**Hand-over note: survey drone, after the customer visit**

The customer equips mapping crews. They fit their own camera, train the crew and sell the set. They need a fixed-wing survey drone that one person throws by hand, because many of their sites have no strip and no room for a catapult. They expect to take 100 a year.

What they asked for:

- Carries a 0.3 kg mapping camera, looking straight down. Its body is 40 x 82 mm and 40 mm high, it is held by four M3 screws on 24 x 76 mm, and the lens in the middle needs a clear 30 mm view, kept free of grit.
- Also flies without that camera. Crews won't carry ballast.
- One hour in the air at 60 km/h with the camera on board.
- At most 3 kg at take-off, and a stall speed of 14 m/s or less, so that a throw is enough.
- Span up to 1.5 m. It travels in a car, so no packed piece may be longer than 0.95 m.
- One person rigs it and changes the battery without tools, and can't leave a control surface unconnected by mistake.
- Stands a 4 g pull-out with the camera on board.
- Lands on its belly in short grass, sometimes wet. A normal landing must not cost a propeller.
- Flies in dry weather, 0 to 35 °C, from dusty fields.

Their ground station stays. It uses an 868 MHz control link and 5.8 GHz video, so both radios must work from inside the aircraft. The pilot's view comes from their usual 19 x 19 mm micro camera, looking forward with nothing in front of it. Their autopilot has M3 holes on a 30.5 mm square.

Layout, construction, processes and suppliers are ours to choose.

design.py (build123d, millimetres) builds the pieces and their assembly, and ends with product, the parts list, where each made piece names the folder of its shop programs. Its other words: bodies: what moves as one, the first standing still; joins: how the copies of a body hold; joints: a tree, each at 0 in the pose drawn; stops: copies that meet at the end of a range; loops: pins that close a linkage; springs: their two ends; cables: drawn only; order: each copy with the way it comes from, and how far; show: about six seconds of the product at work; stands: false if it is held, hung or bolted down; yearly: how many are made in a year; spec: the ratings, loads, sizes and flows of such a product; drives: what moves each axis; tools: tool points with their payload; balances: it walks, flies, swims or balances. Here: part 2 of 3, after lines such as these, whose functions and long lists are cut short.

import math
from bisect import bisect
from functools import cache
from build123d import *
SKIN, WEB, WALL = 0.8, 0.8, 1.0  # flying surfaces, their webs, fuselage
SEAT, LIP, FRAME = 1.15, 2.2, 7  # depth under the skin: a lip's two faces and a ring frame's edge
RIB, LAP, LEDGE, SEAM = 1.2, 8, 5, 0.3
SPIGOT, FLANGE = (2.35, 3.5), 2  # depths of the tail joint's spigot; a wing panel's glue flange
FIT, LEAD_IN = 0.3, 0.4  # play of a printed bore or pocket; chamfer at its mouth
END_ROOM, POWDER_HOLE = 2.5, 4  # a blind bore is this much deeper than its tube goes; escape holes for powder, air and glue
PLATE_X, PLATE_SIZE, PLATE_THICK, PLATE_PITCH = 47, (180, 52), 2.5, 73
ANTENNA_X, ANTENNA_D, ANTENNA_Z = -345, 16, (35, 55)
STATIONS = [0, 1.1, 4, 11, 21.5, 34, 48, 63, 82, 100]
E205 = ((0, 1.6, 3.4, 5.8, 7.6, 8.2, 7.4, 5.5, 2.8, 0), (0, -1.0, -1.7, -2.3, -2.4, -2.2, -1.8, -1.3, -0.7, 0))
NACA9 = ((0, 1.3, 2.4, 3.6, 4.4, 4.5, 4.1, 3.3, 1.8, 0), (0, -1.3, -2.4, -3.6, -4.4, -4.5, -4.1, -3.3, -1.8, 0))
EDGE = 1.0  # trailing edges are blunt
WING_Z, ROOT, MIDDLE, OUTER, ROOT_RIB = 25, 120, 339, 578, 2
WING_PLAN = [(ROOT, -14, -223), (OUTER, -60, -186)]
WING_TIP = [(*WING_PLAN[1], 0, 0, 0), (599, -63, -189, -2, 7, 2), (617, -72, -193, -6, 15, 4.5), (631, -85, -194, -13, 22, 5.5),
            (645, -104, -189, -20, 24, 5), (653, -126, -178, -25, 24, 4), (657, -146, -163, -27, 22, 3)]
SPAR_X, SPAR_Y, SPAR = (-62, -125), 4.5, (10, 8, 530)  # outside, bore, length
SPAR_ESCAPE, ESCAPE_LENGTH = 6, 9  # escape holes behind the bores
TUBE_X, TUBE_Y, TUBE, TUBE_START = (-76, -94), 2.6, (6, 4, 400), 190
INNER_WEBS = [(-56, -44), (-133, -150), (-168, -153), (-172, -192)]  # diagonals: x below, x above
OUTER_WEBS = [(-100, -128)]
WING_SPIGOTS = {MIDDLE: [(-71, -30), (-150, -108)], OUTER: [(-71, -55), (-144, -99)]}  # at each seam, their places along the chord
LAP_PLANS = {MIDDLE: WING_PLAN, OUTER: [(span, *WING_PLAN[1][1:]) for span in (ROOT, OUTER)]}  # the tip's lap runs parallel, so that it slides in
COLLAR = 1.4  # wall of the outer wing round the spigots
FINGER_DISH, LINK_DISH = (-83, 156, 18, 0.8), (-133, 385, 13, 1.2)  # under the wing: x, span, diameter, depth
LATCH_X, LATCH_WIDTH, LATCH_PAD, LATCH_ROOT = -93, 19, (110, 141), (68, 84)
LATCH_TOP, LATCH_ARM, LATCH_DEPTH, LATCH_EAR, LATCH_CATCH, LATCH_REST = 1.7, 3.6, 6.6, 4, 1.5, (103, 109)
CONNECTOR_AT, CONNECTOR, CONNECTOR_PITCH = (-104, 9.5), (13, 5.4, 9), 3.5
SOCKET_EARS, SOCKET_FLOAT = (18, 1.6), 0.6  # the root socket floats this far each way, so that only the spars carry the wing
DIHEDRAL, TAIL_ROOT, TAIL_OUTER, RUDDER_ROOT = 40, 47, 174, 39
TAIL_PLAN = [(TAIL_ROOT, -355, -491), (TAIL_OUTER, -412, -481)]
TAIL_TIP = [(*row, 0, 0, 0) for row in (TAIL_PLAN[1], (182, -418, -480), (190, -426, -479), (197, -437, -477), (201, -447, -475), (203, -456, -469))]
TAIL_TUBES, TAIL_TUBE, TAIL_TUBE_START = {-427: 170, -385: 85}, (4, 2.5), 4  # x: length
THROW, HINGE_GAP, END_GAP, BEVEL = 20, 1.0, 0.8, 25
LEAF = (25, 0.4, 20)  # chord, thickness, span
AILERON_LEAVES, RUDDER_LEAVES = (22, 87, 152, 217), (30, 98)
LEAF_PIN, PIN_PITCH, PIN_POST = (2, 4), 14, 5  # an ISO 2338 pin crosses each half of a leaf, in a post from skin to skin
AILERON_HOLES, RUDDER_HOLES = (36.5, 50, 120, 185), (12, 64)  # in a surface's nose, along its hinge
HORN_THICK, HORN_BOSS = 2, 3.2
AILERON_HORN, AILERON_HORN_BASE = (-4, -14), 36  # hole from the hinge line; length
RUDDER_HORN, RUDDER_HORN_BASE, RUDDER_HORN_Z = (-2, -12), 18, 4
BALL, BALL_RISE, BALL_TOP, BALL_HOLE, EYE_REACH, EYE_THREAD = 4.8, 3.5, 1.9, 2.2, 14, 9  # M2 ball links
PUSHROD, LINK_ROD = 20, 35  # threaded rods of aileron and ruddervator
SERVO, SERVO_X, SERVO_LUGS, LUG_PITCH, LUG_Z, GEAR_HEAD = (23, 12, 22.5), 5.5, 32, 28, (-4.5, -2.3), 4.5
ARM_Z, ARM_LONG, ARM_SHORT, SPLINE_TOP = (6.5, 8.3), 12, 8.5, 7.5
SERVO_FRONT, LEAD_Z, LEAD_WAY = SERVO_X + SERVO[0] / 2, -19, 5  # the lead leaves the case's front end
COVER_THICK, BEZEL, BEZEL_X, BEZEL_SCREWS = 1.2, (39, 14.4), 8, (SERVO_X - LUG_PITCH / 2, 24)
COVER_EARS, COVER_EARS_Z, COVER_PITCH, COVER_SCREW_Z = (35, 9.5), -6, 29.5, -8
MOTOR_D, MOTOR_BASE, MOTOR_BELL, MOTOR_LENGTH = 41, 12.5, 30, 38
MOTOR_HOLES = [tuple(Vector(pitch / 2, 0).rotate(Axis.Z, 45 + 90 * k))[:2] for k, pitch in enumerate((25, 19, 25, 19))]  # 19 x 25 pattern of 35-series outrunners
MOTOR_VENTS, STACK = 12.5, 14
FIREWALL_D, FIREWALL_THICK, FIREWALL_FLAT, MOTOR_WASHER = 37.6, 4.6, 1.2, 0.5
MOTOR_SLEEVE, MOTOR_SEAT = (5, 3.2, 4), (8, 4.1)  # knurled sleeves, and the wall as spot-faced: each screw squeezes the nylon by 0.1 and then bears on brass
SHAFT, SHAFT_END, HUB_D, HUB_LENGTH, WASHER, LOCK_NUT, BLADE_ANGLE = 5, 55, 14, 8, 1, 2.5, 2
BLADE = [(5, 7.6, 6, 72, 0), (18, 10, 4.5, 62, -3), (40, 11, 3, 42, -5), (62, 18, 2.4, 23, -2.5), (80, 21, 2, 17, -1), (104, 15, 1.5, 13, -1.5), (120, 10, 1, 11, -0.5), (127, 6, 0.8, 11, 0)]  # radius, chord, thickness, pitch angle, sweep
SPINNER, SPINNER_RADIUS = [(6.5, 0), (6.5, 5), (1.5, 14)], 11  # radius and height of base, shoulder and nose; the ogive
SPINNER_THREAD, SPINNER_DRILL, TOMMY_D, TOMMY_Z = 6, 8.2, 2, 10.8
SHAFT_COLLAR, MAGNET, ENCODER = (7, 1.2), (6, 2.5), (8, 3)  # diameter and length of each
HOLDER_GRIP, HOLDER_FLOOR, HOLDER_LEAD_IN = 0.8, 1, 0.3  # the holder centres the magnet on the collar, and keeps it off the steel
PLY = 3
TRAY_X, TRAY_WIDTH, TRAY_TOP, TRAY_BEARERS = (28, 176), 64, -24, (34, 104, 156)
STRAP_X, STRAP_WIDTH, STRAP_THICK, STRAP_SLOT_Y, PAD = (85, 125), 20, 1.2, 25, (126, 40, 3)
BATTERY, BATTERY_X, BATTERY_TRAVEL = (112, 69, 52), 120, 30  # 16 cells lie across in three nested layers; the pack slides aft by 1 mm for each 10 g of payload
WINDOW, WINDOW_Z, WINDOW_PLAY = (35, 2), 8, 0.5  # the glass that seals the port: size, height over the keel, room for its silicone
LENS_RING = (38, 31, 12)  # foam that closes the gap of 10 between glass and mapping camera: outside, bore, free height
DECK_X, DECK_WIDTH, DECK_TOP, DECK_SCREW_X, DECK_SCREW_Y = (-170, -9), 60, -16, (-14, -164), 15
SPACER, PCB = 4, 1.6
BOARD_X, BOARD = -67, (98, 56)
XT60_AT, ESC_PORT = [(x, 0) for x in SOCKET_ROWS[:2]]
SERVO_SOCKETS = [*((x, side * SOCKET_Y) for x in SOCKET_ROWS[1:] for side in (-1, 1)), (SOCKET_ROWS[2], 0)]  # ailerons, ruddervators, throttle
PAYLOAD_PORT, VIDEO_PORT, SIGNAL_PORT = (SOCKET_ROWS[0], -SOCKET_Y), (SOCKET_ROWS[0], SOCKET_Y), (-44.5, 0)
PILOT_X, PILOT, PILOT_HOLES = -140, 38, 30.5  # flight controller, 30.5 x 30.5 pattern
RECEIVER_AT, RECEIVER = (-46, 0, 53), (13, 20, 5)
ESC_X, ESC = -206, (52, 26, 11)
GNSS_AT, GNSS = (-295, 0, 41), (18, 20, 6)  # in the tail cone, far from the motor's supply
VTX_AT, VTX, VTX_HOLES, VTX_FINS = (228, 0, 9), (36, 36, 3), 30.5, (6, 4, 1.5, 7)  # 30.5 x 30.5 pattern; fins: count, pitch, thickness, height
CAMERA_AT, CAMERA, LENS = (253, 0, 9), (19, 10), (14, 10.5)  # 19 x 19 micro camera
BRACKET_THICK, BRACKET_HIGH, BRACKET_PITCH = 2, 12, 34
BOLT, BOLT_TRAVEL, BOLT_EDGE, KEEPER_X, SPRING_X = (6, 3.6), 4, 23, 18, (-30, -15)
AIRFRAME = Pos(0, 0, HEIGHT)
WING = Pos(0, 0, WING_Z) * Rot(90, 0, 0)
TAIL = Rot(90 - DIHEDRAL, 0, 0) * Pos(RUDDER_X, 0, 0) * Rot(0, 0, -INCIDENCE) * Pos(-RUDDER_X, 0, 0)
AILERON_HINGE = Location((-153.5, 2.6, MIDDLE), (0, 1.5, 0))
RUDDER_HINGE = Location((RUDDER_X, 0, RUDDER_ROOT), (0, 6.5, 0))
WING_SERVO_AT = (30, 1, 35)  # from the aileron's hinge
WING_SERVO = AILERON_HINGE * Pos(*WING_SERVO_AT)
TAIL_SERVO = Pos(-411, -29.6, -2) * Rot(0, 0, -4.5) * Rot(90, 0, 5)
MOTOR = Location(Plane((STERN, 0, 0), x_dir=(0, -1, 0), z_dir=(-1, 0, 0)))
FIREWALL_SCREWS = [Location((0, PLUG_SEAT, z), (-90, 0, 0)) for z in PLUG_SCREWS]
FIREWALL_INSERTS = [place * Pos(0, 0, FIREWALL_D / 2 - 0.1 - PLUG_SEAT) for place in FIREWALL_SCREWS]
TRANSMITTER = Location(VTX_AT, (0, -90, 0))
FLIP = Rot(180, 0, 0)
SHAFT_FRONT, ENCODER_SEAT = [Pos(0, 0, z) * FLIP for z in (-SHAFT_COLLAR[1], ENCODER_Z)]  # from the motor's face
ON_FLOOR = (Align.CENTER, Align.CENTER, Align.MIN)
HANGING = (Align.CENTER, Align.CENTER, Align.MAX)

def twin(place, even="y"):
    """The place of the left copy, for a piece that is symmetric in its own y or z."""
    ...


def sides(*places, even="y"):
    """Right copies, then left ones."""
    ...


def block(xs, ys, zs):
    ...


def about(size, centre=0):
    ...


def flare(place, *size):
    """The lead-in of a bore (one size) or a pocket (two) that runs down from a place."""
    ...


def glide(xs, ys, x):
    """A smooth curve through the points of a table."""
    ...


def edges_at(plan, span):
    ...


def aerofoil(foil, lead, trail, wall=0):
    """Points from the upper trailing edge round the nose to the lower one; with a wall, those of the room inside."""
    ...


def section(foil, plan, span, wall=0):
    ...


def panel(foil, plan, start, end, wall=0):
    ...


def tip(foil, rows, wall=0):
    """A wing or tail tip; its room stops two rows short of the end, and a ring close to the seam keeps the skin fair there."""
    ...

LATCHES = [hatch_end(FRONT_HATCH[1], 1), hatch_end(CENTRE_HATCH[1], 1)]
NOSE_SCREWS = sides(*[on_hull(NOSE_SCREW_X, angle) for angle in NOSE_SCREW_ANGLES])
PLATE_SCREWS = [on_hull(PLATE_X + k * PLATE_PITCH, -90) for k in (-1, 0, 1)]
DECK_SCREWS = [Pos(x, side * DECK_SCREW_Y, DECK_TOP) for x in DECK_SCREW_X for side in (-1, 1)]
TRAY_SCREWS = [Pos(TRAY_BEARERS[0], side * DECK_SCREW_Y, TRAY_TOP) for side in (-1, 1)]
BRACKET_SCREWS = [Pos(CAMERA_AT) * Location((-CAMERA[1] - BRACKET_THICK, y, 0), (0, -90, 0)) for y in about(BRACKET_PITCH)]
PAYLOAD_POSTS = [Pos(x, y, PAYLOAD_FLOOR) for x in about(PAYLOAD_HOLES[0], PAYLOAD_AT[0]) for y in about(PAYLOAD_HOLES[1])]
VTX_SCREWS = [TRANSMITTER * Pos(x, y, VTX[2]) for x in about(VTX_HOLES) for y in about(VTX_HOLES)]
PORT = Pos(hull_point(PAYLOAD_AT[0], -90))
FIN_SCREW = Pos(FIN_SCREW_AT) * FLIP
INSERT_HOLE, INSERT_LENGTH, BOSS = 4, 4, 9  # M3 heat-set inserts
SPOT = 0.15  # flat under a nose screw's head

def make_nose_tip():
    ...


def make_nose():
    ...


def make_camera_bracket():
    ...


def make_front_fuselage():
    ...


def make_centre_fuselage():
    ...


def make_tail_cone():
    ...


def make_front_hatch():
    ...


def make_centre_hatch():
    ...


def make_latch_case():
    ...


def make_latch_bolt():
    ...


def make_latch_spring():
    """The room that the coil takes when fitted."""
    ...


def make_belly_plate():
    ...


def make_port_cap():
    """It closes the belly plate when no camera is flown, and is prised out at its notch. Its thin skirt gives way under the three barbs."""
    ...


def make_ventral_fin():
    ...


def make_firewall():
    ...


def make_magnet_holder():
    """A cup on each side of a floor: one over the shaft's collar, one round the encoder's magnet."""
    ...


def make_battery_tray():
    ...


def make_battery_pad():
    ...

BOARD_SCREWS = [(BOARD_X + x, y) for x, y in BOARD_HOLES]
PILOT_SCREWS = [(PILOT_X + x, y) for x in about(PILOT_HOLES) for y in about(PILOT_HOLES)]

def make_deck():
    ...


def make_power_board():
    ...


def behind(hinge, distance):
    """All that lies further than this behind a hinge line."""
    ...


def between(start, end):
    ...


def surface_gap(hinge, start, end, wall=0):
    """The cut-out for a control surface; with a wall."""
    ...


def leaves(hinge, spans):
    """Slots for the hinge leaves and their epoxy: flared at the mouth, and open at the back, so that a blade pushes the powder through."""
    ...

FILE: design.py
def pin_places(hinge, spans):
    return [hinge * Location((x, 0, z), (-90, 0, 0)) for z in spans for x in about(PIN_PITCH)]


def pin_holes(hinge, spans):
    """Blind, from one skin through the slot; the epoxy that wells up in them shows that the slot is full."""
    return [place * Solid.make_cylinder((LEAF_PIN[0] + FIT) / 2, 12, Plane.XY.offset(-LEAF_PIN[1] / 2)) for place in pin_places(hinge, spans)]


def leaf_pads(hinge, spans, wall):
    pads = [hinge * block(about(LEAF[0] + FIT), about(LEAF[1] + FIT + 2 * wall), about(LEAF[2] + 2 * FIT + 2 * wall, z)) for z in spans]
    return pads + [place * Solid.make_cylinder(PIN_POST / 2, 24, Plane.XY.offset(-12)) for place in pin_places(hinge, spans)]


def powder_holes(hinge, spans):
    """Through a control surface's nose, so that air blows through every cell."""
    return [hinge * Solid.make_cylinder(POWDER_HOLE / 2, 4, Plane((0, 0, z), z_dir=(-1, 0, 0))) for z in spans]


def webs(lines, start, end, thick=WEB + 0.1):
    """Straight webs from the lower skin to the upper."""
    with BuildPart() as sheets:
        with BuildSketch(Plane.XY.offset(start)):
            for below, above in lines:
                with Locations(((below + above) / 2, 6)):
                    Rectangle(thick, 45, rotation=math.degrees(math.atan2(below - above, 24)))
        extrude(amount=end - start)
    return sheets.part


def cells(start, end):
    """The room in the inner wing, with a flange for the glue at each end; beside the aileron the flange is only a lip, so that the powder blows through."""
    outlet = panel(E205, WING_PLAN, end - FLANGE - 1, end + 2, RIB) & behind(AILERON_HINGE, FLANGE)
    return [panel(E205, WING_PLAN, start + FLANGE, end - FLANGE, SKIN), panel(E205, WING_PLAN, start - 1, end + 1, FLANGE), outlet]


def spigots(seam, way):
    """Hollow spigots that lap inside the outer wing's collar, ahead of its tubes and behind them."""
    plan, depth, span = LAP_PLANS[seam], COLLAR + FIT / 2, about(2 * LAP + 4, seam)
    with BuildPart() as laps:
        add(Solid.make_loft([section(E205, plan, seam + way * z, wall) for z, wall in ((-FLANGE, depth), (LAP - 1, depth), (LAP, depth + LEAD_IN))], ruled=True))
        with BuildPart(mode=Mode.INTERSECT):
            add([block(xs, (-20, 20), span) for xs in WING_SPIGOTS[seam]])
        with BuildPart(mode=Mode.SUBTRACT):
            add([block((aft + WALL, front - WALL), (-20, 20), span) for aft, front in WING_SPIGOTS[seam]])
            add(panel(E205, plan, seam - LAP - 1, seam + LAP + 1, depth + WALL), mode=Mode.INTERSECT)
    return laps.solids()


def dish(x, span, d, depth, wall=0):
    """A shallow dimple in the wing's underside; with a wall, the skin behind it."""
    lead, trail = edges_at(WING_PLAN, span)
    skin = glide([math.sqrt(u / 100) for u in STATIONS], E205[1], math.sqrt((lead - x) / (lead - trail))) * (lead - trail) / 100 - EDGE / 2 * (lead - x) / (lead - trail)
    radius = (d * d / 4 + depth * depth) / (2 * depth)
    return Pos(x, skin + depth - radius, span) * Solid.make_sphere(radius + wall)


def mouths(xs, y, d, span, way):
    """Lead-ins of the bores in a panel's inner (-1) or outer (1) end."""
    return [flare(Location((x, y, span), (90 - 90 * way, 0, 0)), d) for x in xs]


def bores(xs, y, d, start, end):
    return [Solid.make_cylinder(d / 2, end - start, Plane((x, y, start))) for x in xs]


def escapes(xs, y, d, *spans):
    """Across the sleeves of tubes of that diameter, into the cells on both sides."""
    half = d / 2 + RIB + 0.6
    return [Solid.make_cylinder(POWDER_HOLE / 2, 2 * half, Plane((x - half, y, span), z_dir=(1, 0, 0))) for x in xs for span in spans]


@cache
def make_right_inner_wing():
    start, spar_end = ROOT + ROOT_RIB, SPAR[2] / 2 + END_ROOM
    with BuildPart() as wing:
        add(panel(E205, WING_PLAN, start, MIDDLE))
        with BuildPart(mode=Mode.SUBTRACT):  # cells
            add(cells(start, MIDDLE))
            add(webs([*INNER_WEBS, *zip(SPAR_X, SPAR_X)], ROOT, MIDDLE + 2), mode=Mode.SUBTRACT)
            add([webs([(x, x)], first, MIDDLE + 2, RIB) for x, first in zip(TUBE_X, (ROOT, LATCH_PAD[1] + 3))], mode=Mode.SUBTRACT)  # they carry the tubes, and back the skin where a hand works the latch
            add(bores(SPAR_X, SPAR_Y, SPAR[0] + FIT + 2 * WALL, ROOT, spar_end + 2), mode=Mode.SUBTRACT)
            add(bores(TUBE_X, TUBE_Y, TUBE[0] + FIT + 2 * WALL, TUBE_START - 2, MIDDLE + 2), mode=Mode.SUBTRACT)
            add(dish(*FINGER_DISH, SKIN), mode=Mode.SUBTRACT)
        add(spigots(MIDDLE, 1))
        add([*bores(SPAR_X, SPAR_Y, SPAR[0] + FIT, ROOT, spar_end), *bores(TUBE_X, TUBE_Y, TUBE[0] + FIT, TUBE_START, MIDDLE + 1)], mode=Mode.SUBTRACT)
        add([*bores(SPAR_X, SPAR_Y, SPAR_ESCAPE, spar_end - 1, spar_end + ESCAPE_LENGTH),  # through each floor and the web behind it, so that a rod pushes the powder out
             *bores(TUBE_X, TUBE_Y, POWDER_HOLE, TUBE_START - ESCAPE_LENGTH, TUBE_START + 1)], mode=Mode.SUBTRACT)
        add([*escapes(SPAR_X, SPAR_Y, SPAR[0], (start + spar_end) / 2), *escapes(TUBE_X, TUBE_Y, TUBE[0], (TUBE_START + MIDDLE) / 2)], mode=Mode.SUBTRACT)  # halfway along each bore
        add([*mouths(SPAR_X, SPAR_Y, SPAR[0] + FIT, start, -1), *mouths(TUBE_X, TUBE_Y, TUBE[0] + FIT, MIDDLE, 1), dish(*FINGER_DISH)], mode=Mode.SUBTRACT)
        add([block(about(LATCH_WIDTH + 2 * FIT, LATCH_X), (-10, 0), (ROOT, LATCH_PAD[1] + 2 * FIT)),
             block(about(LATCH_WIDTH + 2 * LATCH_EAR + 2 * FIT, LATCH_X), (LATCH_TOP - LATCH_ARM - FIT, 5), (ROOT, start + FLANGE + 1))], mode=Mode.SUBTRACT)
    return wing.part


COVER_SCREWS = [Location((x, -SERVO[1] / 2 - COVER_THICK, COVER_SCREW_Z), (90, 0, 0)) for x in about(COVER_PITCH, SERVO_X)]


def cover_outline(grow=0):
    """Over the servo's side and its gear head, on the servo's XZ."""
    aft, front, depth = SERVO_FRONT - SERVO[0] - 1, SERVO_FRONT + 2, SERVO[2] + 1
    with BuildSketch(Plane.XZ) as outline:
        Polygon((aft, -depth), (front, -depth), (front, 1), (10, 1), (10, GEAR_HEAD + 1.2), (aft, GEAR_HEAD + 1.2), align=None)
        with Locations((SERVO_X, COVER_EARS_Z)):
            Rectangle(*COVER_EARS)
        if grow:
            offset(amount=grow, kind=Kind.INTERSECTION)
    return outline.sketch


@cache
def make_right_outer_wing():
    side = SERVO[1] / 2
    pocket = [block(about(SERVO[0] + FIT, SERVO_X), (-12, side), (-SERVO[2] - FIT, FIT)),
              block(about(SERVO_LUGS + FIT, SERVO_X), (-12, side), (LUG_Z[0] - 0.1, LUG_Z[1] + 0.1)),
              block((-side - 0.15, 9.6), (-12, side), (0, GEAR_HEAD + FIT)),
              block((-8, 8), (-12, 4.2), (GEAR_HEAD, ARM_Z[1] + 2.2)),
              block((0, SERVO_FRONT + 1.7), (-12, 0), about(LEAD_WAY, LEAD_Z)),  # the lead slides in by this groove, and leaves with its plug by the window
              block((12, SERVO_FRONT + 6), about(LEAD_WAY + 2), (-SERVO[2] - 5, LEAD_Z + LEAD_WAY / 2)),
              flare(Location((SERVO_X, -side, -SERVO[2] / 2), (90, 0, 0)), SERVO[0] + FIT, SERVO[2] + 2 * FIT)]
    with BuildPart() as wing:
        add(panel(E205, WING_PLAN, MIDDLE, OUTER))
        with BuildPart(mode=Mode.SUBTRACT):  # cells
            add([panel(E205, WING_PLAN, MIDDLE + LAP + 2, OUTER - LAP - 2, SKIN), *(panel(E205, plan, *about(2 * LAP + 6, seam), COLLAR) for seam, plan in LAP_PLANS.items())])
            add([webs(zip(TUBE_X, TUBE_X), MIDDLE - 2, OUTER + 2), webs(OUTER_WEBS, MIDDLE + 55, OUTER - LAP - 1)], mode=Mode.SUBTRACT)
            add(bores(TUBE_X, TUBE_Y, TUBE[0] + FIT + 2 * WALL, MIDDLE - 2, OUTER + 2), mode=Mode.SUBTRACT)
            add([surface_gap(AILERON_HINGE, MIDDLE - 1, OUTER + 1, RIB), *leaf_pads(AILERON_HINGE, AILERON_LEAVES, WALL), dish(*LINK_DISH, SKIN)], mode=Mode.SUBTRACT)
            add([WING_SERVO * block(about(SERVO[0] + 6, SERVO_X + 0.5), (-12, 12), (-SERVO[2] - 2.5, ARM_Z[1] + 3.5)),
                 WING_SERVO * block(about(COVER_EARS[0] + 3, SERVO_X), (-12, 12), about(COVER_EARS[1] + 3, COVER_EARS_Z)),
                 WING_SERVO * block((-9.5, 9.5), (-12, 12), (GEAR_HEAD - RIB, ARM_Z[1] + 3.5))], mode=Mode.SUBTRACT)
        add([surface_gap(AILERON_HINGE, MIDDLE - 1, OUTER + 1), *leaves(AILERON_HINGE, AILERON_LEAVES)], mode=Mode.SUBTRACT)
        add([*bores(TUBE_X, TUBE_Y, TUBE[0] + FIT, MIDDLE - 1, OUTER + 1), *(WING_SERVO * cut for cut in pocket)], mode=Mode.SUBTRACT)
        add([*mouths(TUBE_X, TUBE_Y, TUBE[0] + FIT, MIDDLE, -1), dish(*LINK_DISH), *pin_holes(AILERON_HINGE, AILERON_LEAVES)], mode=Mode.SUBTRACT)
        extrude(WING_SERVO * Pos(0, -side, 0) * cover_outline(0.15), amount=4, mode=Mode.SUBTRACT)
        with Locations(*[WING_SERVO * place for place in COVER_SCREWS]):
            Cylinder(0.85, 10.5, align=HANGING, mode=Mode.SUBTRACT)
    return wing.part


@cache
def make_right_wing_tip():
    end = TUBE_START + TUBE[2] + END_ROOM
    with BuildPart() as wing:
        add(tip(E205, WING_TIP))
        with BuildPart(mode=Mode.SUBTRACT):
            add(tip(E205, WING_TIP, WALL))
            add([webs(zip(TUBE_X, TUBE_X), OUTER - 1, end + 2), surface_gap(AILERON_HINGE, MIDDLE, OUTER, WALL)], mode=Mode.SUBTRACT)
            add(bores(TUBE_X, TUBE_Y, TUBE[0] + FIT + 2 * WALL, OUTER - 1, end + 2), mode=Mode.SUBTRACT)
            add(between(OUTER - 1, OUTER + FLANGE) - panel(E205, WING_PLAN, OUTER - 2, OUTER + FLANGE + 1, FLANGE), mode=Mode.SUBTRACT)  # flange
        add(spigots(OUTER, -1))
        add([*bores(TUBE_X, TUBE_Y, TUBE[0] + FIT, OUTER - 1, end), *mouths(TUBE_X, TUBE_Y, TUBE[0] + FIT, OUTER, -1)], mode=Mode.SUBTRACT)
        add(bores(TUBE_X, TUBE_Y, POWDER_HOLE, end - 1, end + 2.5), mode=Mode.SUBTRACT)  # through each floor
    return wing.part


def bevelled(hinge, wall=0):
    """All behind a control surface's V nose."""
    nose, land = -HINGE_GAP / 2 - wall, 1.1
    back = nose - 12 * math.tan(math.radians(BEVEL))
    with BuildPart() as region:
        with BuildSketch(Plane(hinge).offset(-20)):
            Polygon((nose, -land), (nose, land), (back, land + 12), (-80, land + 12), (-80, -land - 12), (back, -land - 12), align=None)
        extrude(amount=320)
    return region.part


def horn_outline(hole, base, grow=0):
    """A horn's blade with its tab, from the hinge line."""
    with BuildSketch() as outline:
        with BuildLine():
            CenterArc(hole, HORN_BOSS, 0, 360)
            Line((-4.5, -4), (-base, -3.2))
        make_hull()
        Polygon((-4.5, -1.2), (-base, -1.2 - base / 50), (-base, -3.6), (-4.5, -4.5), align=None)
        if grow:
            offset(amount=grow)
    return outline.sketch


AILERON_HORN_Z = WING_SERVO_AT[2] + ARM_Z[1] - HORN_THICK / 2

@cache
def make_right_aileron():
    start, end = MIDDLE + END_GAP, OUTER - END_GAP
    with BuildPart() as aileron:
        add(panel(E205, WING_PLAN, start, end) & bevelled(AILERON_HINGE))
        with BuildPart(mode=Mode.SUBTRACT):  # open at both ends for the powder
            add(panel(E205, WING_PLAN, start - 1, end + 1, SKIN) & bevelled(AILERON_HINGE, RIB))
            add([*leaf_pads(AILERON_HINGE, AILERON_LEAVES, SKIN), AILERON_HINGE * block((-60, 0), (-9, 9), about(HORN_THICK + 2 * RIB, AILERON_HORN_Z))], mode=Mode.SUBTRACT)
        add([*leaves(AILERON_HINGE, AILERON_LEAVES), *pin_holes(AILERON_HINGE, AILERON_LEAVES), *powder_holes(AILERON_HINGE, AILERON_HOLES)], mode=Mode.SUBTRACT)
        extrude(AILERON_HINGE * Pos(0, 0, AILERON_HORN_Z) * horn_outline(AILERON_HORN, AILERON_HORN_BASE, 0.1), amount=(HORN_THICK + FIT) / 2, both=True, mode=Mode.SUBTRACT)
    return aileron.part


def mirrored(part):
    with BuildPart() as left:
        add(part)
        mirror(about=Plane.XZ, mode=Mode.REPLACE)
    return left.part


def make_left_inner_wing():
    return mirrored(make_right_inner_wing())


def make_left_outer_wing():
    return mirrored(make_right_outer_wing())


def make_left_wing_tip():
    return mirrored(make_right_wing_tip())


def make_left_aileron():
    return mirrored(make_right_aileron())


def root_rib(span, ears, play):
    """A hard rib with bores for both spars, the connector's window and the latch's notch."""
    sill = LATCH_TOP - LATCH_ARM + LATCH_CATCH
    with BuildPart() as rib:
        with BuildSketch(Plane.XY.offset(-ROOT_RIB / 2)):
            with BuildLine():
                points = aerofoil(E205, *edges_at(WING_PLAN, span))
                for k in range(1, len(points) - 2, 2):
                    ThreePointArc(*points[k:k + 3])
                Polyline(points[-2], points[-1], points[0], points[1])
            make_face()
            with Locations(*[(x, SPAR_Y) for x in SPAR_X]):
                Circle((SPAR[0] + FIT) / 2, mode=Mode.SUBTRACT)
            with Locations(CONNECTOR_AT):
                RectangleRounded(CONNECTOR[0] + 2 * play, CONNECTOR[1] + 2 * play, 1.1, mode=Mode.SUBTRACT)
            with Locations((LATCH_X, sill + LATCH_ARM + 1)):
                Rectangle(LATCH_WIDTH + 2 * FIT, 20, align=(Align.CENTER, Align.MAX), mode=Mode.SUBTRACT)
                if ears:
                    Rectangle(LATCH_WIDTH + 2 * LATCH_EAR + 2 * FIT, LATCH_ARM + 1, align=(Align.CENTER, Align.MAX), mode=Mode.SUBTRACT)
        extrude(amount=ROOT_RIB)
    return rib.part


def make_root_plate():
    return root_rib(ROOT - ROOT_RIB / 2, False, SOCKET_FLOAT)


def make_root_rib():
    return root_rib(ROOT + ROOT_RIB / 2, True, 0.1)


def make_wing_latch():
    """A spring arm along x: its ears drop behind the wing's root rib, and a thumb on its pad lifts them out."""
    catch = ROOT + ROOT_RIB + 0.1  # set with the wing on, by sliding the arm in its socket before the glue cures
    with BuildPart() as latch:
        add([block((LATCH_ROOT[0], LATCH_PAD[1]), about(LATCH_WIDTH), (0, LATCH_ARM)), block(LATCH_PAD, about(LATCH_WIDTH), (0, LATCH_DEPTH))])
        with BuildSketch(Plane.XZ):
            Polygon((catch, 0), (catch + 8, 0), (catch + 8, LATCH_ARM - LATCH_CATCH - 1), (catch + 3, LATCH_ARM), (catch, LATCH_ARM), align=None)
        extrude(amount=LATCH_WIDTH / 2 + LATCH_EAR, both=True)
        chamfer(latch.faces().sort_by(Axis.Z)[-1].edges(), 0.4)
        chamfer(latch.faces().sort_by(Axis.X)[0].edges(), LEAD_IN)
    return latch.part


def make_servo_cover():
    with BuildPart() as cover:
        extrude(cover_outline(), amount=COVER_THICK / 2, both=True)
        fillet(cover.edges().filter_by(Axis.Y), 0.8)
        with Locations(*[Location((x, 0, COVER_SCREW_Z), (90, 0, 0)) for x in about(COVER_PITCH, SERVO_X)]):
            Hole(1.25)
    return cover.part


def make_servo_bezel():
    with BuildPart() as bezel:
        with BuildSketch(Plane.XY.offset(LUG_Z[1])), Locations((BEZEL_X, 0)):
            RectangleRounded(*BEZEL, 2)
        extrude(amount=COVER_THICK - LUG_Z[1] + 0.1)
        add(block(about(SERVO[0] + FIT, SERVO_X), about(SERVO[1] + FIT), (-5, 0.1)), mode=Mode.SUBTRACT)
        extrude(gear_head(0.15), amount=5, mode=Mode.SUBTRACT)
        with Locations(*[(x, 0) for x in BEZEL_SCREWS]):
            Hole(1.2)
    return bezel.part


def make_tail_panel():
    with BuildPart() as tail:
        add([panel(NACA9, TAIL_PLAN, TAIL_ROOT, TAIL_OUTER), tip(NACA9, TAIL_TIP)])
        with BuildPart(mode=Mode.SUBTRACT):  # cells
            add(panel(NACA9, TAIL_PLAN, TAIL_ROOT - 1, TAIL_OUTER - 1, SKIN))
            for x, length in TAIL_TUBES.items():
                end = TAIL_TUBE_START + length + END_ROOM + RIB
                add([webs([(x, x)], RUDDER_ROOT, end), *bores([x], 0, TAIL_TUBE[0] + 2 * RIB, RUDDER_ROOT, end)], mode=Mode.SUBTRACT)
            add([surface_gap(RUDDER_HINGE, RUDDER_ROOT, TAIL_OUTER, RIB), *leaf_pads(RUDDER_HINGE, RUDDER_LEAVES, SKIN)], mode=Mode.SUBTRACT)
            add(block((TAIL_PLAN[0][2], min(TAIL_TUBES)), (-9, 9), (RUDDER_ROOT + RUDDER_LEAVES[-1] + LEAF[2] / 2 - 1, TAIL_OUTER)), mode=Mode.SUBTRACT)  # solid where powder would stay
        add([surface_gap(RUDDER_HINGE, RUDDER_ROOT, TAIL_OUTER - 0.2), *leaves(RUDDER_HINGE, RUDDER_LEAVES)], mode=Mode.SUBTRACT)
        for x, length in TAIL_TUBES.items():
            end = TAIL_TUBE_START + length
            add(bores([x], 0, TAIL_TUBE[0] + FIT, RUDDER_ROOT, end + END_ROOM), mode=Mode.SUBTRACT)
            add(escapes([x], 0, TAIL_TUBE[0], *range(min(end, TAIL_OUTER - POWDER_HOLE), TAIL_ROOT + 20, -55)), mode=Mode.SUBTRACT)  # from the blind end down
        add([*mouths(TAIL_TUBES, 0, TAIL_TUBE[0] + FIT, TAIL_ROOT, -1), *pin_holes(RUDDER_HINGE, RUDDER_LEAVES)], mode=Mode.SUBTRACT)
    return tail.part


def make_ruddervator():
    start, end = RUDDER_ROOT + END_GAP, TAIL_OUTER - END_GAP - 0.2
    with BuildPart() as rudder:
        add(panel(NACA9, TAIL_PLAN, start, end) & bevelled(RUDDER_HINGE))
        with BuildPart(mode=Mode.SUBTRACT):  # open at the tip for the powder
            add(panel(NACA9, TAIL_PLAN, start + WALL, end + 1, SKIN) & bevelled(RUDDER_HINGE, RIB))
            add([*leaf_pads(RUDDER_HINGE, RUDDER_LEAVES, SKIN), RUDDER_HINGE * block((-RUDDER_HORN_BASE - 2, 0), (-9, 9), (-9, RUDDER_HORN_Z + HORN_THICK / 2 + RIB))], mode=Mode.SUBTRACT)
        add([*leaves(RUDDER_HINGE, RUDDER_LEAVES), *pin_holes(RUDDER_HINGE, RUDDER_LEAVES), *powder_holes(RUDDER_HINGE, RUDDER_HOLES)], mode=Mode.SUBTRACT)
        add(RUDDER_HINGE * block((-RUDDER_HORN_BASE - 0.1, -4.4), (-9, 9), about(HORN_THICK + FIT, RUDDER_HORN_Z)), mode=Mode.SUBTRACT)  # through, so that it serves either side
    return rudder.part


def make_aileron_horn():
    with BuildPart() as horn:
        extrude(horn_outline(AILERON_HORN, AILERON_HORN_BASE), amount=HORN_THICK / 2, both=True)
        with Locations(AILERON_HORN):
            Hole(BALL_HOLE / 2)
    return horn.part


def make_ruddervator_horn():
    with BuildPart() as horn:
        with BuildSketch():
            with BuildLine():
                CenterArc(RUDDER_HORN, HORN_BOSS, 0, 360)
                Line((-3, -4.6), (-RUDDER_HORN_BASE, -5))
            make_hull()
            Polygon((-4.5, 2.6), (-RUDDER_HORN_BASE, 2.6), (-RUDDER_HORN_BASE, -5), (-4.5, -5), align=None)
        extrude(amount=HORN_THICK / 2, both=True)
        with Locations(RUDDER_HORN):
            Hole(BALL_HOLE / 2)
    return horn.part


def make_spinner_nut():
    with BuildPart() as nut:
        with BuildSketch(Plane.XZ):
            with BuildLine():
                base, shoulder, nose = SPINNER
                Polyline((0, nose[1]), (0, 0), (base[0] - 0.4, 0), (base[0], 0.4), shoulder)
                RadiusArc(shoulder, nose, -SPINNER_RADIUS)
                Line(nose, (0, nose[1]))
            make_face()
        revolve(axis=Axis.Z)
        Cylinder(SHAFT / 2, SPINNER_THREAD, align=ON_FLOOR, mode=Mode.SUBTRACT)  # M5
        Cylinder(2.1, SPINNER_DRILL, align=ON_FLOOR, mode=Mode.SUBTRACT)
        with Locations((0, 0, SPINNER_DRILL)):
            Cone(2.1, 0, 1.26, align=ON_FLOOR, mode=Mode.SUBTRACT)
        with Locations((0, 0, TOMMY_Z)):
            Cylinder(TOMMY_D / 2, 20, rotation=(90, 0, 0), mode=Mode.SUBTRACT)
    return nut.part


# ---------------------------------------------------------------- bought parts

def tube(d, bore, length, edge=0):
    with BuildPart() as piece:
        Cylinder(d / 2, length, align=ON_FLOOR)
        if edge:
            chamfer(piece.edges().filter_by(GeomType.CIRCLE), edge)
        if bore:
            Hole(bore / 2)
    return piece.part


def brick(size, radius=1):
    with BuildPart() as piece:
        with BuildSketch():
            RectangleRounded(*size[:2], radius)
        extrude(amount=size[2])
    return piece.part


def screw(d, length, head, high, kind):
    """Cap, button, pan or countersunk; the origin is on the face that bears, or on top of a countersunk head."""
    r, rim = d / 2, head / 2
    crown = {"cap": [(rim, 0), (rim, high - 0.2), (rim - 0.2, high), (0, high)],
             "button": [(rim, 0), (rim, 0.25), (rim * 0.8, high * 0.65), (rim * 0.45, high), (0, high)],
             "pan": [(rim, 0), (rim, high * 0.45), (rim * 0.6, high), (0, high)],
             "countersunk": [(rim, 0), (0, 0)]}[kind]
    top = 0 if kind == "countersunk" else high
    with BuildPart() as piece:
        with BuildSketch(Plane.XZ):
            Polygon((0, -length), (r * 0.76, -length), (r, -length + d * 0.12), (r, top - high), *crown, align=None)
        revolve(axis=Axis.Z)
        with BuildSketch(Plane.XY.offset(top)):
            if kind == "pan":
                Rectangle(head * 0.5, head * 0.12)
                Rectangle(head * 0.12, head * 0.5)
            else:
                RegularPolygon(d * 0.38, 6, major_radius=False)
        extrude(amount=-high * 0.6, mode=Mode.SUBTRACT)
    return piece.part


def nut(d, flats, high, collar=0):
    """Plain, or with the collar of a nylon insert on top."""
    with BuildPart() as piece:
        with BuildSketch():
            RegularPolygon(flats / 2, 6, major_radius=False)
        extrude(amount=high)
        if collar:
            Cylinder(flats * 0.47, high + collar, align=ON_FLOOR)
        Hole(d / 2)
    return piece.part


def make_insert():
    with BuildPart() as insert:
        Cylinder(INSERT_HOLE / 2, INSERT_LENGTH, align=HANGING)
        Hole(1.5)
    return insert.part


def make_hinge_leaf():
    with BuildPart() as leaf:
        Box(*LEAF)
        with Locations(*pin_places(Location(), [0])):
            Hole(LEAF_PIN[0] / 2)
    return leaf.part


def gear_head(grow=0):
    with BuildSketch() as outline:
        Circle(5.8 + grow)
        with Locations((6.4, 0)):
            Circle(2.8 + grow)
    return outline.sketch


def spline_teeth():
    with BuildSketch() as teeth:
        Polygon(*[Vector(2.1 if k % 2 else 2.4, 0).rotate(Axis.Z, 9 * k) for k in range(40)], align=None)
    return teeth.sketch


def make_servo():
    with BuildPart() as case:
        with Locations((SERVO_X, 0, 0)):
            Box(*SERVO, align=HANGING)
            with Locations((0, 0, LUG_Z[0])):
                Box(SERVO_LUGS, SERVO[1], LUG_Z[1] - LUG_Z[0], align=ON_FLOOR)
            with GridLocations(LUG_PITCH, 0, 2, 1):
                Hole(1.2)
        extrude(gear_head(), amount=GEAR_HEAD)
        with Locations((0, 0, GEAR_HEAD)):
            Hole(2.45, 9)
    return case.part


def make_servo_shaft():
    with BuildPart() as shaft:
        with Locations((0, 0, GEAR_HEAD + 0.3)):
            Cylinder(2.41, 9.25, align=HANGING)
        extrude(Pos(0, 0, GEAR_HEAD) * spline_teeth(), amount=SPLINE_TOP - GEAR_HEAD)
        with Locations((0, 0, SPLINE_TOP)):
            Hole(1, 5)
    return shaft.part


def make_servo_arm():
    with BuildPart() as arm:
        with BuildSketch(Plane.XY.offset(ARM_Z[0])):
            with BuildLine():
                CenterArc((0, 0), 3.4, 0, 360)
                CenterArc((ARM_LONG, 0), 2.3, 0, 360)
            make_hull()
        extrude(amount=ARM_Z[1] - ARM_Z[0])
        with Locations((0, 0, ARM_Z[1])):
            Cylinder(3.5, ARM_Z[1] - GEAR_HEAD - 0.5, align=HANGING)
        extrude(spline_teeth(), amount=SPLINE_TOP, mode=Mode.SUBTRACT)
        with Locations((0, 0), (ARM_SHORT, 0), (ARM_LONG, 0)):
            Hole(BALL_HOLE / 2)
    return arm.part


def make_link_ball():
    with BuildPart() as ball:
        Sphere(BALL / 2)
        Cylinder(1.6, BALL_RISE, align=HANGING)
        split(bisect_by=Plane.XY.offset(BALL_TOP), keep=Keep.BOTTOM)
        Hole(1.05)
    return ball.part


def make_link_eye():
    with BuildPart() as eye:
        Cylinder(3.6, 2.2)
        with BuildSketch(Plane.YZ.offset(3)):
            Rectangle(3.6, 2)
        extrude(amount=3)
        with BuildSketch(Plane.YZ.offset(4.5)):
            Circle(2)
        extrude(amount=EYE_REACH - 4.5)
        Sphere(BALL / 2 + 0.03, mode=Mode.SUBTRACT)
        with Locations(Plane.YZ.offset(EYE_REACH)):
            Hole(0.85, EYE_THREAD)  # the rod cuts its own thread, which keeps it set
    return eye.part


def make_motor_stator():
    with BuildPart() as stator:
        Cylinder(MOTOR_D / 2, MOTOR_BASE, align=ON_FLOOR)
        with Locations((0, 0, 6)):
            Cylinder(MOTOR_D / 2 - 1.5, 10, align=ON_FLOOR, mode=Mode.SUBTRACT)
        Cylinder(6.5, MOTOR_BELL, align=ON_FLOOR)  # bearing tube
        with BuildSketch(Plane.XY.offset(MOTOR_BASE + 2)):  # twelve wound teeth
            Circle(9)
            with PolarLocations(12.5, 12):
                Rectangle(8, 3.8)
            with PolarLocations(16.6, 12):
                Rectangle(1.2, 7)
        extrude(amount=STACK)
        Hole(SHAFT / 2 + 0.03)
        with Locations(*MOTOR_HOLES):
            Cylinder(1.5, 7, align=ON_FLOOR, mode=Mode.SUBTRACT)
        with PolarLocations(MOTOR_VENTS, 4):
            Cylinder(3, 7, align=ON_FLOOR, mode=Mode.SUBTRACT)
    return stator.part


def make_motor_rotor():
    r, start, collar, front = MOTOR_D / 2, MOTOR_BASE + 1, SHAFT_COLLAR[0] / 2, -SHAFT_COLLAR[1]
    with BuildPart() as rotor:
        with BuildSketch(Plane.XZ):
            Polygon((0, front), (collar, front), (collar, -0.05), (SHAFT / 2, -0.05), (SHAFT / 2, MOTOR_BELL + 0.05), (6, MOTOR_BELL + 0.05), (6, MOTOR_BELL + 3), (r - 5, MOTOR_BELL + 0.5), (r - 2.7, MOTOR_BELL - 1),
                    (r - 2.7, start), (r, start), (r, MOTOR_BELL - 1), (r - 2, MOTOR_BELL + 2), (8, MOTOR_LENGTH - 2), (HUB_D / 2, MOTOR_LENGTH), (SHAFT / 2, MOTOR_LENGTH), (SHAFT / 2, SHAFT_END), (0, SHAFT_END), align=None)
        revolve(axis=Axis.Z)
        with Locations((0, 0, MOTOR_BELL)), PolarLocations(12.5, 6):  # cooling holes
            Cylinder(2.75, 10, align=ON_FLOOR, mode=Mode.SUBTRACT)
    return rotor.part


def make_propeller():
    with BuildPart() as propeller:
        Cylinder(HUB_D / 2, HUB_LENGTH, align=ON_FLOOR)
        for turn in (0, 180):
            for radius, chord, thick, pitch, sweep_back in BLADE:
                with BuildSketch(Plane(Rot(0, 0, turn) * Pos(radius, sweep_back, HUB_LENGTH / 2) * Rot(pitch, 0, 0) * Location(Plane.YZ))):
                    Ellipse(chord / 2, thick / 2)
            loft()
        Hole(SHAFT / 2 + 0.01)
    return propeller.part


def make_battery():
    length, width, high = BATTERY
    with BuildPart() as pack:
        with BuildSketch(Plane.XZ), Locations((0, high / 2)):
            RectangleRounded(length, high, 9)
        extrude(amount=width / 2, both=True)
        fillet(pack.faces().filter_by(Axis.Y).edges(), 2)
    return pack.part


def make_battery_strap():
    """Round the pack, down through the tray's slots and under the tray."""
    _, width, high = BATTERY
    with BuildPart() as strap:
        for grow, mode in ((STRAP_THICK, Mode.ADD), (0, Mode.SUBTRACT)):
            with BuildSketch(Plane.YZ):
                with Locations((0, PAD[2] + high / 2)):
                    RectangleRounded(width + 2 * grow, high + 2 * grow, 2 + grow)
                with Locations((0, 2)):
                    RectangleRounded(2 * (STRAP_SLOT_Y - 1.4 + grow), 2 * (PLY + 2 + grow), 0.1 + grow)
            extrude(amount=STRAP_WIDTH / 2, both=True, mode=mode)
    return strap.part


def make_flight_controller():
    with BuildPart() as unit:
        with BuildSketch():
            RectangleRounded(PILOT, PILOT, 3.5)
            with GridLocations(PILOT_HOLES, PILOT_HOLES, 2, 2):
                Circle(1.6, mode=Mode.SUBTRACT)
        extrude(amount=PCB)
        with Locations((0, 0, PCB)):
            Box(10, 10, 1.4, align=ON_FLOOR)  # processor
            with Locations((0, -9.5)):
                Box(3, 3, 1, align=ON_FLOOR)  # gyroscope
            with Locations((0, 9.5)):
                Box(8, 6, 4, align=ON_FLOOR)  # barometer, under open-cell foam
            with PolarLocations(PILOT / 2 - 3, 4):
                Box(5, 16, 4.2, align=ON_FLOOR)  # sockets
    return unit.part


def make_speed_controller():
    length, width, high = ESC
    with BuildPart() as unit:
        add(brick(ESC, 2))
        with Locations((0, 0, high)), GridLocations(0, 3.5, 1, 6):  # cooling fins
            Box(length + 2, 2, 3, align=HANGING, mode=Mode.SUBTRACT)
    return unit.part


def make_video_transmitter():
    count, pitch, thick, high = VTX_FINS
    with BuildPart() as unit:
        add(brick(VTX, 2))
        with Locations((0, 0, VTX[2])), GridLocations(0, pitch, 1, count):
            Box(VTX[0], thick, high, align=ON_FLOOR)
        with GridLocations(VTX_HOLES, VTX_HOLES, 2, 2):
            Hole(1.6)
    return unit.part


def make_antenna():
    with BuildPart() as antenna:
        Cylinder(ANTENNA_D / 2, ANTENNA_Z[1] - ANTENNA_Z[0], align=ON_FLOOR)
        fillet(antenna.edges().sort_by(Axis.Z)[-1], 3)
    return antenna.part


def make_camera():
    size, depth = CAMERA
    with BuildPart() as camera:
        with BuildSketch(Plane.YZ):
            RectangleRounded(size, size, 2)
        extrude(amount=-depth)
        with Locations(Plane.YZ):
            Cylinder(LENS[0] / 2, LENS[1], align=ON_FLOOR)
        with Locations(Plane.YZ.offset(LENS[1])):
            Hole(LENS[0] / 2 - 2, 0.8)
        with Locations(*sides(Location((-depth / 2, -size / 2, 0), (90, 0, 0)))):
            Hole(1, 5)
    return camera.part


def make_root_socket():
    """Its ears lie loose behind the root plate; each contact has a funnel."""
    with BuildPart() as housing:
        add(brick(CONNECTOR))
        with Locations((0, 0, CONNECTOR[2] - ROOT_RIB - 0.1)):
            Box(SOCKET_EARS[0], CONNECTOR[1], SOCKET_EARS[1], align=HANGING)
        with Locations((0, 0, CONNECTOR[2])), GridLocations(CONNECTOR_PITCH, 0, 3, 1):
            CounterSinkHole(1.025, 1.65, 6, 90)
    return housing.part


def make_root_plug():
    with BuildPart() as housing:
        add(brick(CONNECTOR))
        with Locations((0, 0, CONNECTOR[2])), GridLocations(CONNECTOR_PITCH, 0, 3, 1):
            Cylinder(1, 5, align=ON_FLOOR)
        chamfer(housing.edges().group_by(Axis.Z)[-1], 0.7)
    return housing.part


def keyed(size, cut):
    """A plug's outline, with two corners cut off so that it goes in one way only."""
    with BuildSketch() as outline:
        Rectangle(*size)
        chamfer(outline.vertices().group_by(Axis.Y)[0], cut)
    return outline.sketch


def socket(size, cut, floor):
    with BuildPart() as housing:
        extrude(keyed(size[:2], cut), amount=size[2])
        extrude(Pos(0, 0, floor) * keyed((size[0] - 1.6, size[1] - 1.6), cut), amount=size[2], mode=Mode.SUBTRACT)
    return housing.part


def plug(size, cut, floor, grip):
    with BuildPart() as housing:
        extrude(Pos(0, 0, floor) * keyed((size[0] - 1.56, size[1] - 1.56), cut), amount=size[2] - floor + 1)
        extrude(Pos(0, 0, size[2] + 0.2) * keyed(size[:2], cut), amount=grip)
    return housing.part


XT60 = (8.2, 15.6, 15), 2.2, 7  # size, key, floor
XH_PITCH = 2.5
XH2, XH, XH4 = [((5.8, 2.4 + XH_PITCH * pins, 7), 1, 2) for pins in (2, 3, 4)]


# ---------------------------------------------------------------- places, on the right side

AILERON = WING * AILERON_HINGE
RUDDER = TAIL * RUDDER_HINGE
AILERON_SERVO = WING * WING_SERVO
AILERON_ARM = AILERON_SERVO * Rot(0, 0, -90)
RUDDER_ARM = TAIL_SERVO * Rot(0, 0, 72)  # square to its link
AILERON_BALLS = [AILERON_ARM * Pos(ARM_LONG, 0, ARM_Z[1] + BALL_RISE), AILERON * Pos(*AILERON_HORN, AILERON_HORN_Z + HORN_THICK / 2 + BALL_RISE)]  # on the arm, on the horn
RUDDER_BALLS = [RUDDER_ARM * Pos(ARM_SHORT, 0, ARM_Z[1] + BALL_RISE), RUDDER * Pos(*RUDDER_HORN, RUDDER_HORN_Z + HORN_THICK / 2 + BALL_RISE)]
BALLS = AILERON_BALLS + RUDDER_BALLS
LATCH = WING * Location(Plane((LATCH_X, LATCH_TOP, 0), x_dir=(0, 0, 1), z_dir=(0, -1, 0)))
PROPELLER = MOTOR * Pos(0, 0, MOTOR_LENGTH) * Rot(0, 0, BLADE_ANGLE)
POWER_BOARD = Pos(BOARD_X, 0, DECK_TOP + SPACER)
ON_BOARD = POWER_BOARD * Pos(0, 0, PCB)
STUB_CONNECTOR = WING * Pos(*CONNECTOR_AT, ROOT - CONNECTOR[2])
WING_CONNECTOR = WING * Pos(*CONNECTOR_AT, ROOT + CONNECTOR[2]) * Rot(0, 180, 0)


def eye(ball, other):
    """A ball link's eye lies along the rod, and as flat on its ball as that allows."""
    along, axis = (other.position - ball.position).normalized(), Plane(ball).z_dir
    return Location(Plane(ball.position, along, axis - along * axis.dot(along)))


def stud(balls, length):
    """A link's rod is screwed equally far into both eyes."""
    return eye(*balls) * Pos(((balls[0].position - balls[1].position).length + length) / 2, 0, 0) * Rot(0, -90, 0)


EYES = [eye(*pair) for balls in (AILERON_BALLS, RUDDER_BALLS) for pair in (balls, balls[::-1])]


def copies(piece, *places):
    return [AIRFRAME * place * piece for place in places]


def paired(piece, *places, even="y"):
    return copies(piece, *sides(*places, even=even))


if __name__ == "__main__":
    standoffs = [Pos(x, y, DECK_TOP) for x, y in BOARD_SCREWS + PILOT_SCREWS]
    lugs = [TAIL_SERVO * Pos(x, 0, COVER_THICK + 0.1) for x in BEZEL_SCREWS]
    motor_seats = [MOTOR * Pos(x, y, -MOTOR_SEAT[1]) * FLIP for x, y in MOTOR_HOLES]
    sockets = [ON_BOARD * Pos(*at) for at in SERVO_SOCKETS]
    (long_x, long), (short_x, short) = TAIL_TUBES.items()
    assembly = Compound(children=[
        AIRFRAME * make_centre_fuselage(),  # Centre fuselage-1
        AIRFRAME * make_front_fuselage(),  # Front fuselage-1
        AIRFRAME * make_tail_cone(),  # Tail cone-1
        AIRFRAME * make_nose(),  # Nose-1
        AIRFRAME * make_nose_tip(),  # Nose tip-1
        AIRFRAME * make_front_hatch(),  # Front hatch-1
        AIRFRAME * make_centre_hatch(),  # Centre hatch-1
        AIRFRAME * make_belly_plate(),  # Belly plate-1
        AIRFRAME * PORT * make_port_cap(),  # Port cap-1
        AIRFRAME * PORT * Pos(0, 0, WINDOW_Z) * tube(WINDOW[0], 0, WINDOW[1], 0.2),  # Port window-1
        AIRFRAME * PORT * Pos(0, 0, WINDOW_Z + WINDOW[1]) * tube(*LENS_RING),  # Lens ring-1
        AIRFRAME * make_ventral_fin(),  # Ventral fin-1
        AIRFRAME * FIN_SCREW * screw(2.2, 9.5, 4.2, 1.8, "pan"),  # Fin screw-1
        *copies(make_latch_case(), *LATCHES),  # Latch case
        *copies(make_latch_bolt(), *LATCHES),  # Latch bolt
        *copies(make_latch_spring(), *[place * Pos(SPRING_X[0], 0, -0.2 - BOLT[1] / 2) * Rot(0, 90, 0) for place in LATCHES]),  # Latch spring
        *copies(make_insert(), *[place * Pos(0, 0, -SEAT) for place in NOSE_SCREWS], *[place * Pos(0, 0, -0.1) for place in PLATE_SCREWS], *[MOTOR * place for place in FIREWALL_INSERTS], *PAYLOAD_POSTS),  # Insert
        *copies(screw(3, 6, 5.7, 1.65, "button"), *[place * Pos(0, 0, -SPOT) for place in NOSE_SCREWS]),  # Nose screw
        *copies(screw(3, 6, 6.72, 1.86, "countersunk"), *[place * Pos(0, 0, PLATE_THICK - 0.1) for place in PLATE_SCREWS]),  # Plate screw
        *paired(make_root_plate(), WING * Pos(0, 0, ROOT - ROOT_RIB / 2), even="z"),  # Root plate
        *paired(make_wing_latch(), LATCH),  # Wing latch
        *copies(tube(*SPAR, 0.7), *[WING * Pos(x, SPAR_Y, -SPAR[2] / 2) for x in SPAR_X]),  # Main spar
        *paired(make_root_socket(), STUB_CONNECTOR),  # Root socket
        *paired(make_root_plug(), WING_CONNECTOR),  # Root plug
        *paired(make_root_rib(), WING * Pos(0, 0, ROOT + ROOT_RIB / 2), even="z"),  # Root rib
        AIRFRAME * WING * make_right_inner_wing(),  # Right inner wing-1
        AIRFRAME * WING * make_right_outer_wing(),  # Right outer wing-1
        AIRFRAME * WING * make_right_wing_tip(),  # Right wing tip-1
        AIRFRAME * WING * make_right_aileron(),  # Right aileron-1
        AIRFRAME * twin(WING) * make_left_inner_wing(),  # Left inner wing-1
        AIRFRAME * twin(WING) * make_left_outer_wing(),  # Left outer wing-1
        AIRFRAME * twin(WING) * make_left_wing_tip(),  # Left wing tip-1
        AIRFRAME * twin(WING) * make_left_aileron(),  # Left aileron-1
        *paired(tube(*TUBE, LEAD_IN), *[WING * Pos(x, TUBE_Y, TUBE_START) for x in TUBE_X]),  # Wing tube
        *paired(make_tail_panel(), TAIL),  # Tail panel
        *paired(make_ruddervator(), TAIL),  # Ruddervator
        *paired(tube(*TAIL_TUBE, long, LEAD_IN), TAIL * Pos(long_x, 0, TAIL_TUBE_START)),  # Long tail tube
        *paired(tube(*TAIL_TUBE, short, LEAD_IN), TAIL * Pos(short_x, 0, TAIL_TUBE_START)),  # Short tail tube
        *paired(make_hinge_leaf(), *[AILERON * Pos(0, 0, z) for z in AILERON_LEAVES], *[RUDDER * Pos(0, 0, z) for z in RUDDER_LEAVES]),  # Hinge leaf
        *paired(tube(LEAF_PIN[0], 0, LEAF_PIN[1], 0.2), *[place * Pos(0, 0, -LEAF_PIN[1] / 2) for place in pin_places(AILERON, AILERON_LEAVES) + pin_places(RUDDER, RUDDER_LEAVES)]),  # Leaf pin
        *paired(make_servo(), AILERON_SERVO, TAIL_SERVO),  # Servo
        *paired(make_servo_shaft(), AILERON_ARM, RUDDER_ARM),  # Servo shaft
        *paired(make_servo_arm(), AILERON_ARM, RUDDER_ARM),  # Servo arm
        *paired(screw(2, 4, 4, 1.6, "pan"), *[place * Pos(0, 0, ARM_Z[1]) for place in (AILERON_ARM, RUDDER_ARM)]),  # Arm screw
        *paired(make_servo_cover(), AILERON_SERVO * Pos(0, -(SERVO[1] + COVER_THICK) / 2, 0)),  # Servo cover
        *paired(screw(2.2, 9.5, 4.2, 1.8, "pan"), *[AILERON_SERVO * place for place in COVER_SCREWS]),  # Cover screw
        *paired(make_servo_bezel(), TAIL_SERVO),  # Servo bezel
        *paired(screw(2.2, 13, 4.2, 1.8, "pan"), *lugs),  # Servo screw
        *paired(make_aileron_horn(), AILERON * Pos(0, 0, AILERON_HORN_Z), even="z"),  # Aileron horn
        *paired(make_ruddervator_horn(), RUDDER * Pos(0, 0, RUDDER_HORN_Z), even="z"),  # Ruddervator horn
        *paired(tube(2, 0, PUSHROD), stud(AILERON_BALLS, PUSHROD)),  # Aileron pushrod
        *paired(make_link_ball(), *BALLS),  # Link ball
        *paired(make_link_eye(), *EYES),  # Link eye
        *paired(tube(2, 0, LINK_ROD), stud(RUDDER_BALLS, LINK_ROD)),  # Link rod
        *paired(screw(2, 10, 3.8, 2, "cap"), *[place * Pos(0, 0, BALL_TOP) for place in BALLS]),  # Ball screw
        *paired(nut(2, 4, 1.6, 0.6), *[place * Pos(0, 0, -BALL_RISE - thick) * FLIP for place, thick in zip(BALLS, (ARM_Z[1] - ARM_Z[0], HORN_THICK) * 2)]),  # Ball nut
        AIRFRAME * MOTOR * make_firewall(),  # Firewall-1
        AIRFRAME * MOTOR * make_motor_stator(),  # Motor stator-1
        AIRFRAME * MOTOR * make_motor_rotor(),  # Motor rotor-1
        AIRFRAME * MOTOR * SHAFT_FRONT * make_magnet_holder(),  # Magnet holder-1
        AIRFRAME * MOTOR * SHAFT_FRONT * Pos(0, 0, HOLDER_FLOOR) * tube(MAGNET[0], 0, MAGNET[1], 0.2),  # Encoder magnet-1
        AIRFRAME * MOTOR * ENCODER_SEAT * tube(ENCODER[0], 0, ENCODER[1], 0.2),  # Encoder-1
        *copies(tube(*MOTOR_SLEEVE), *[MOTOR * Pos(x, y, 0) * FLIP for x, y in MOTOR_HOLES]),  # Motor sleeve

        *copies(tube(7, 3.2, MOTOR_WASHER), *motor_seats),  # Motor washer
        *copies(screw(3, 10, 5.5, 3, "cap"), *[place * Pos(0, 0, MOTOR_WASHER) for place in motor_seats]),  # Motor screw
        *copies(screw(3, 8, 5.7, 1.65, "button"), *[MOTOR * place for place in FIREWALL_SCREWS]),  # Firewall screw
        AIRFRAME * PROPELLER * make_propeller(),  # Propeller-1
        AIRFRAME * PROPELLER * Pos(0, 0, HUB_LENGTH) * tube(10, 5.3, WASHER),  # Propeller washer-1
        AIRFRAME * PROPELLER * Pos(0, 0, HUB_LENGTH + WASHER) * nut(SHAFT, 8, LOCK_NUT),  # Lock nut-1
        AIRFRAME * PROPELLER * Pos(0, 0, HUB_LENGTH + WASHER + LOCK_NUT) * make_spinner_nut(),  # Spinner nut-1
        AIRFRAME * Pos(0, 0, TRAY_TOP) * make_battery_tray(),  # Battery tray-1
        AIRFRAME * Pos(BATTERY_X - BATTERY_TRAVEL / 2, 0, TRAY_TOP) * make_battery_pad(),  # Battery pad-1
        AIRFRAME * Pos(BATTERY_X, 0, TRAY_TOP + PAD[2]) * make_battery(),  # Battery-1
        *copies(make_battery_strap(), *[Pos(x, 0, TRAY_TOP) for x in STRAP_X]),  # Battery strap
        AIRFRAME * Pos(0, 0, DECK_TOP) * make_deck(),  # Deck-1
        *copies(screw(2.9, 9.5, 5.5, 2.4, "pan"), *DECK_SCREWS, *TRAY_SCREWS),  # Deck screw
        AIRFRAME * POWER_BOARD * make_power_board(),  # Power board-1
        AIRFRAME * Pos(PILOT_X, 0, DECK_TOP + SPACER) * make_flight_controller(),  # Flight controller-1
        *copies(tube(6, 3.2, SPACER), *standoffs),  # Spacer
        *copies(screw(3, 14, 5.6, 2.4, "pan"), *[place * Pos(0, 0, SPACER + PCB) for place in standoffs]),  # Board screw
        *copies(nut(3, 5.5, 2.4, 1.6), *[place * Pos(0, 0, -PLY) * FLIP for place in standoffs]),  # Board nut
        AIRFRAME * ON_BOARD * Pos(*XT60_AT) * socket(*XT60),  # Battery socket-1
        AIRFRAME * ON_BOARD * Pos(*XT60_AT) * plug(*XT60, 8),  # Battery plug-1
        AIRFRAME * ON_BOARD * Pos(*ESC_PORT) * socket(*XT60),  # Drive socket-1
        AIRFRAME * ON_BOARD * Pos(*ESC_PORT) * plug(*XT60, 8),  # Drive plug-1
        AIRFRAME * ON_BOARD * Pos(*VIDEO_PORT) * socket(*XH2),  # Video socket-1
        AIRFRAME * ON_BOARD * Pos(*VIDEO_PORT) * plug(*XH2, 2),  # Video plug-1
        AIRFRAME * ON_BOARD * Pos(*PAYLOAD_PORT) * socket(*XH4),  # Payload socket-1
        *copies(socket(*XH), *sockets),  # Servo socket
        *copies(plug(*XH, 2), *sockets),  # Servo plug
        AIRFRAME * Pos(RECEIVER_AT) * Pos(0, 0, -RECEIVER[2]) * brick(RECEIVER),  # Receiver-1
        AIRFRAME * Pos(ESC_X, 0, DECK_TOP) * make_speed_controller(),  # Speed controller-1
        AIRFRAME * Pos(GNSS_AT) * Pos(0, 0, -GNSS[2]) * brick(GNSS),  # Satellite receiver-1
        AIRFRAME * Pos(ANTENNA_X, 0, ANTENNA_Z[0]) * make_antenna(),  # Antenna-1
        AIRFRAME * TRANSMITTER * make_video_transmitter(),  # Video transmitter-1
        *copies(screw(2.9, 9.5, 5.5, 2.4, "pan"), *VTX_SCREWS),  # Transmitter screw
        AIRFRAME * Pos(CAMERA_AT) * make_camera(),  # Camera-1
        AIRFRAME * Pos(CAMERA_AT) * make_camera_bracket(),  # Camera bracket-1
        *paired(screw(2, 6, 4, 1.6, "pan"), Pos(CAMERA_AT) * Location((-CAMERA[1] / 2, -(CAMERA[0] + FIT) / 2 - BRACKET_THICK, 0), (90, 0, 0))),  # Camera screw
        *copies(screw(2.2, 9.5, 4.2, 1.8, "pan"), *BRACKET_SCREWS),  # Bracket screw
    ])


# ---------------------------------------------------------------- product

def at(place, *point):
    return list((AIRFRAME * place * Pos(*point or (0, 0, 0))).position)


def way(place, x=0, y=0, z=0):
    return list((place * Pos(x, y, z)).position - place.position)


def named(name, *numbers):
    return [f"{name}-{n}" for n in numbers]


def put(names, way_in=None, travel=30, **more):
    return {"put": [names] if isinstance(names, str) else names, **({"from": list(way_in), "travel": travel} if way_in else {}), **more}


def made(name, material, finish, **more):
    return {name: {"folder": name.lower().replace(" ", "_"), "material": material, "finish": finish, **more}}


def bought(name, what, material, finish, grams, **more):
    return {name: {"bought": what, "material": material, "finish": finish, "grams": grams, **more}}


def thread(d, pitch, start, end, male=False):
    return {"male": male, "d": d, "pitch": pitch, "from": list(start), "to": list(end)}


def cable(d, colour, start, *points, end):
    """A lead fixed to the airframe: start and end are (point, direction), and it runs smoothly through the points between."""
    spots = [Vector(p) for p in (start[0], *points, end[0])]
    ways = [Vector(start[1]), *((b - a).normalized() + (c - b).normalized() for a, b, c in zip(spots, spots[1:], spots[2:])), Vector(end[1])]
    return {"d": d, "finish": f"{colour} rubber", "through": [["airframe", at(Pos(p)), list(w.normalized())] for p, w in zip(spots, ways)]}


def three_core(across, start, *points, end, pins=(None, None)):
    """Return, 5 V and signal, side by side. Where an end has a plug, pins is the step from each core's pin to the next."""
    step = Vector(across) * 1.3
    first, last = [Vector(row or step) for row in pins]
    return [cable(1.2, colour, (Vector(start[0]) + first * k, start[1]), *(Vector(p) + step * k for p in points), end=(Vector(end[0]) + last * k, end[1]))
            for k, colour in zip((-1, 0, 1), ("brown", "red", "orange"))]


def on_board(spot, rise=0):
    return (ON_BOARD * Pos(*spot, rise)).position
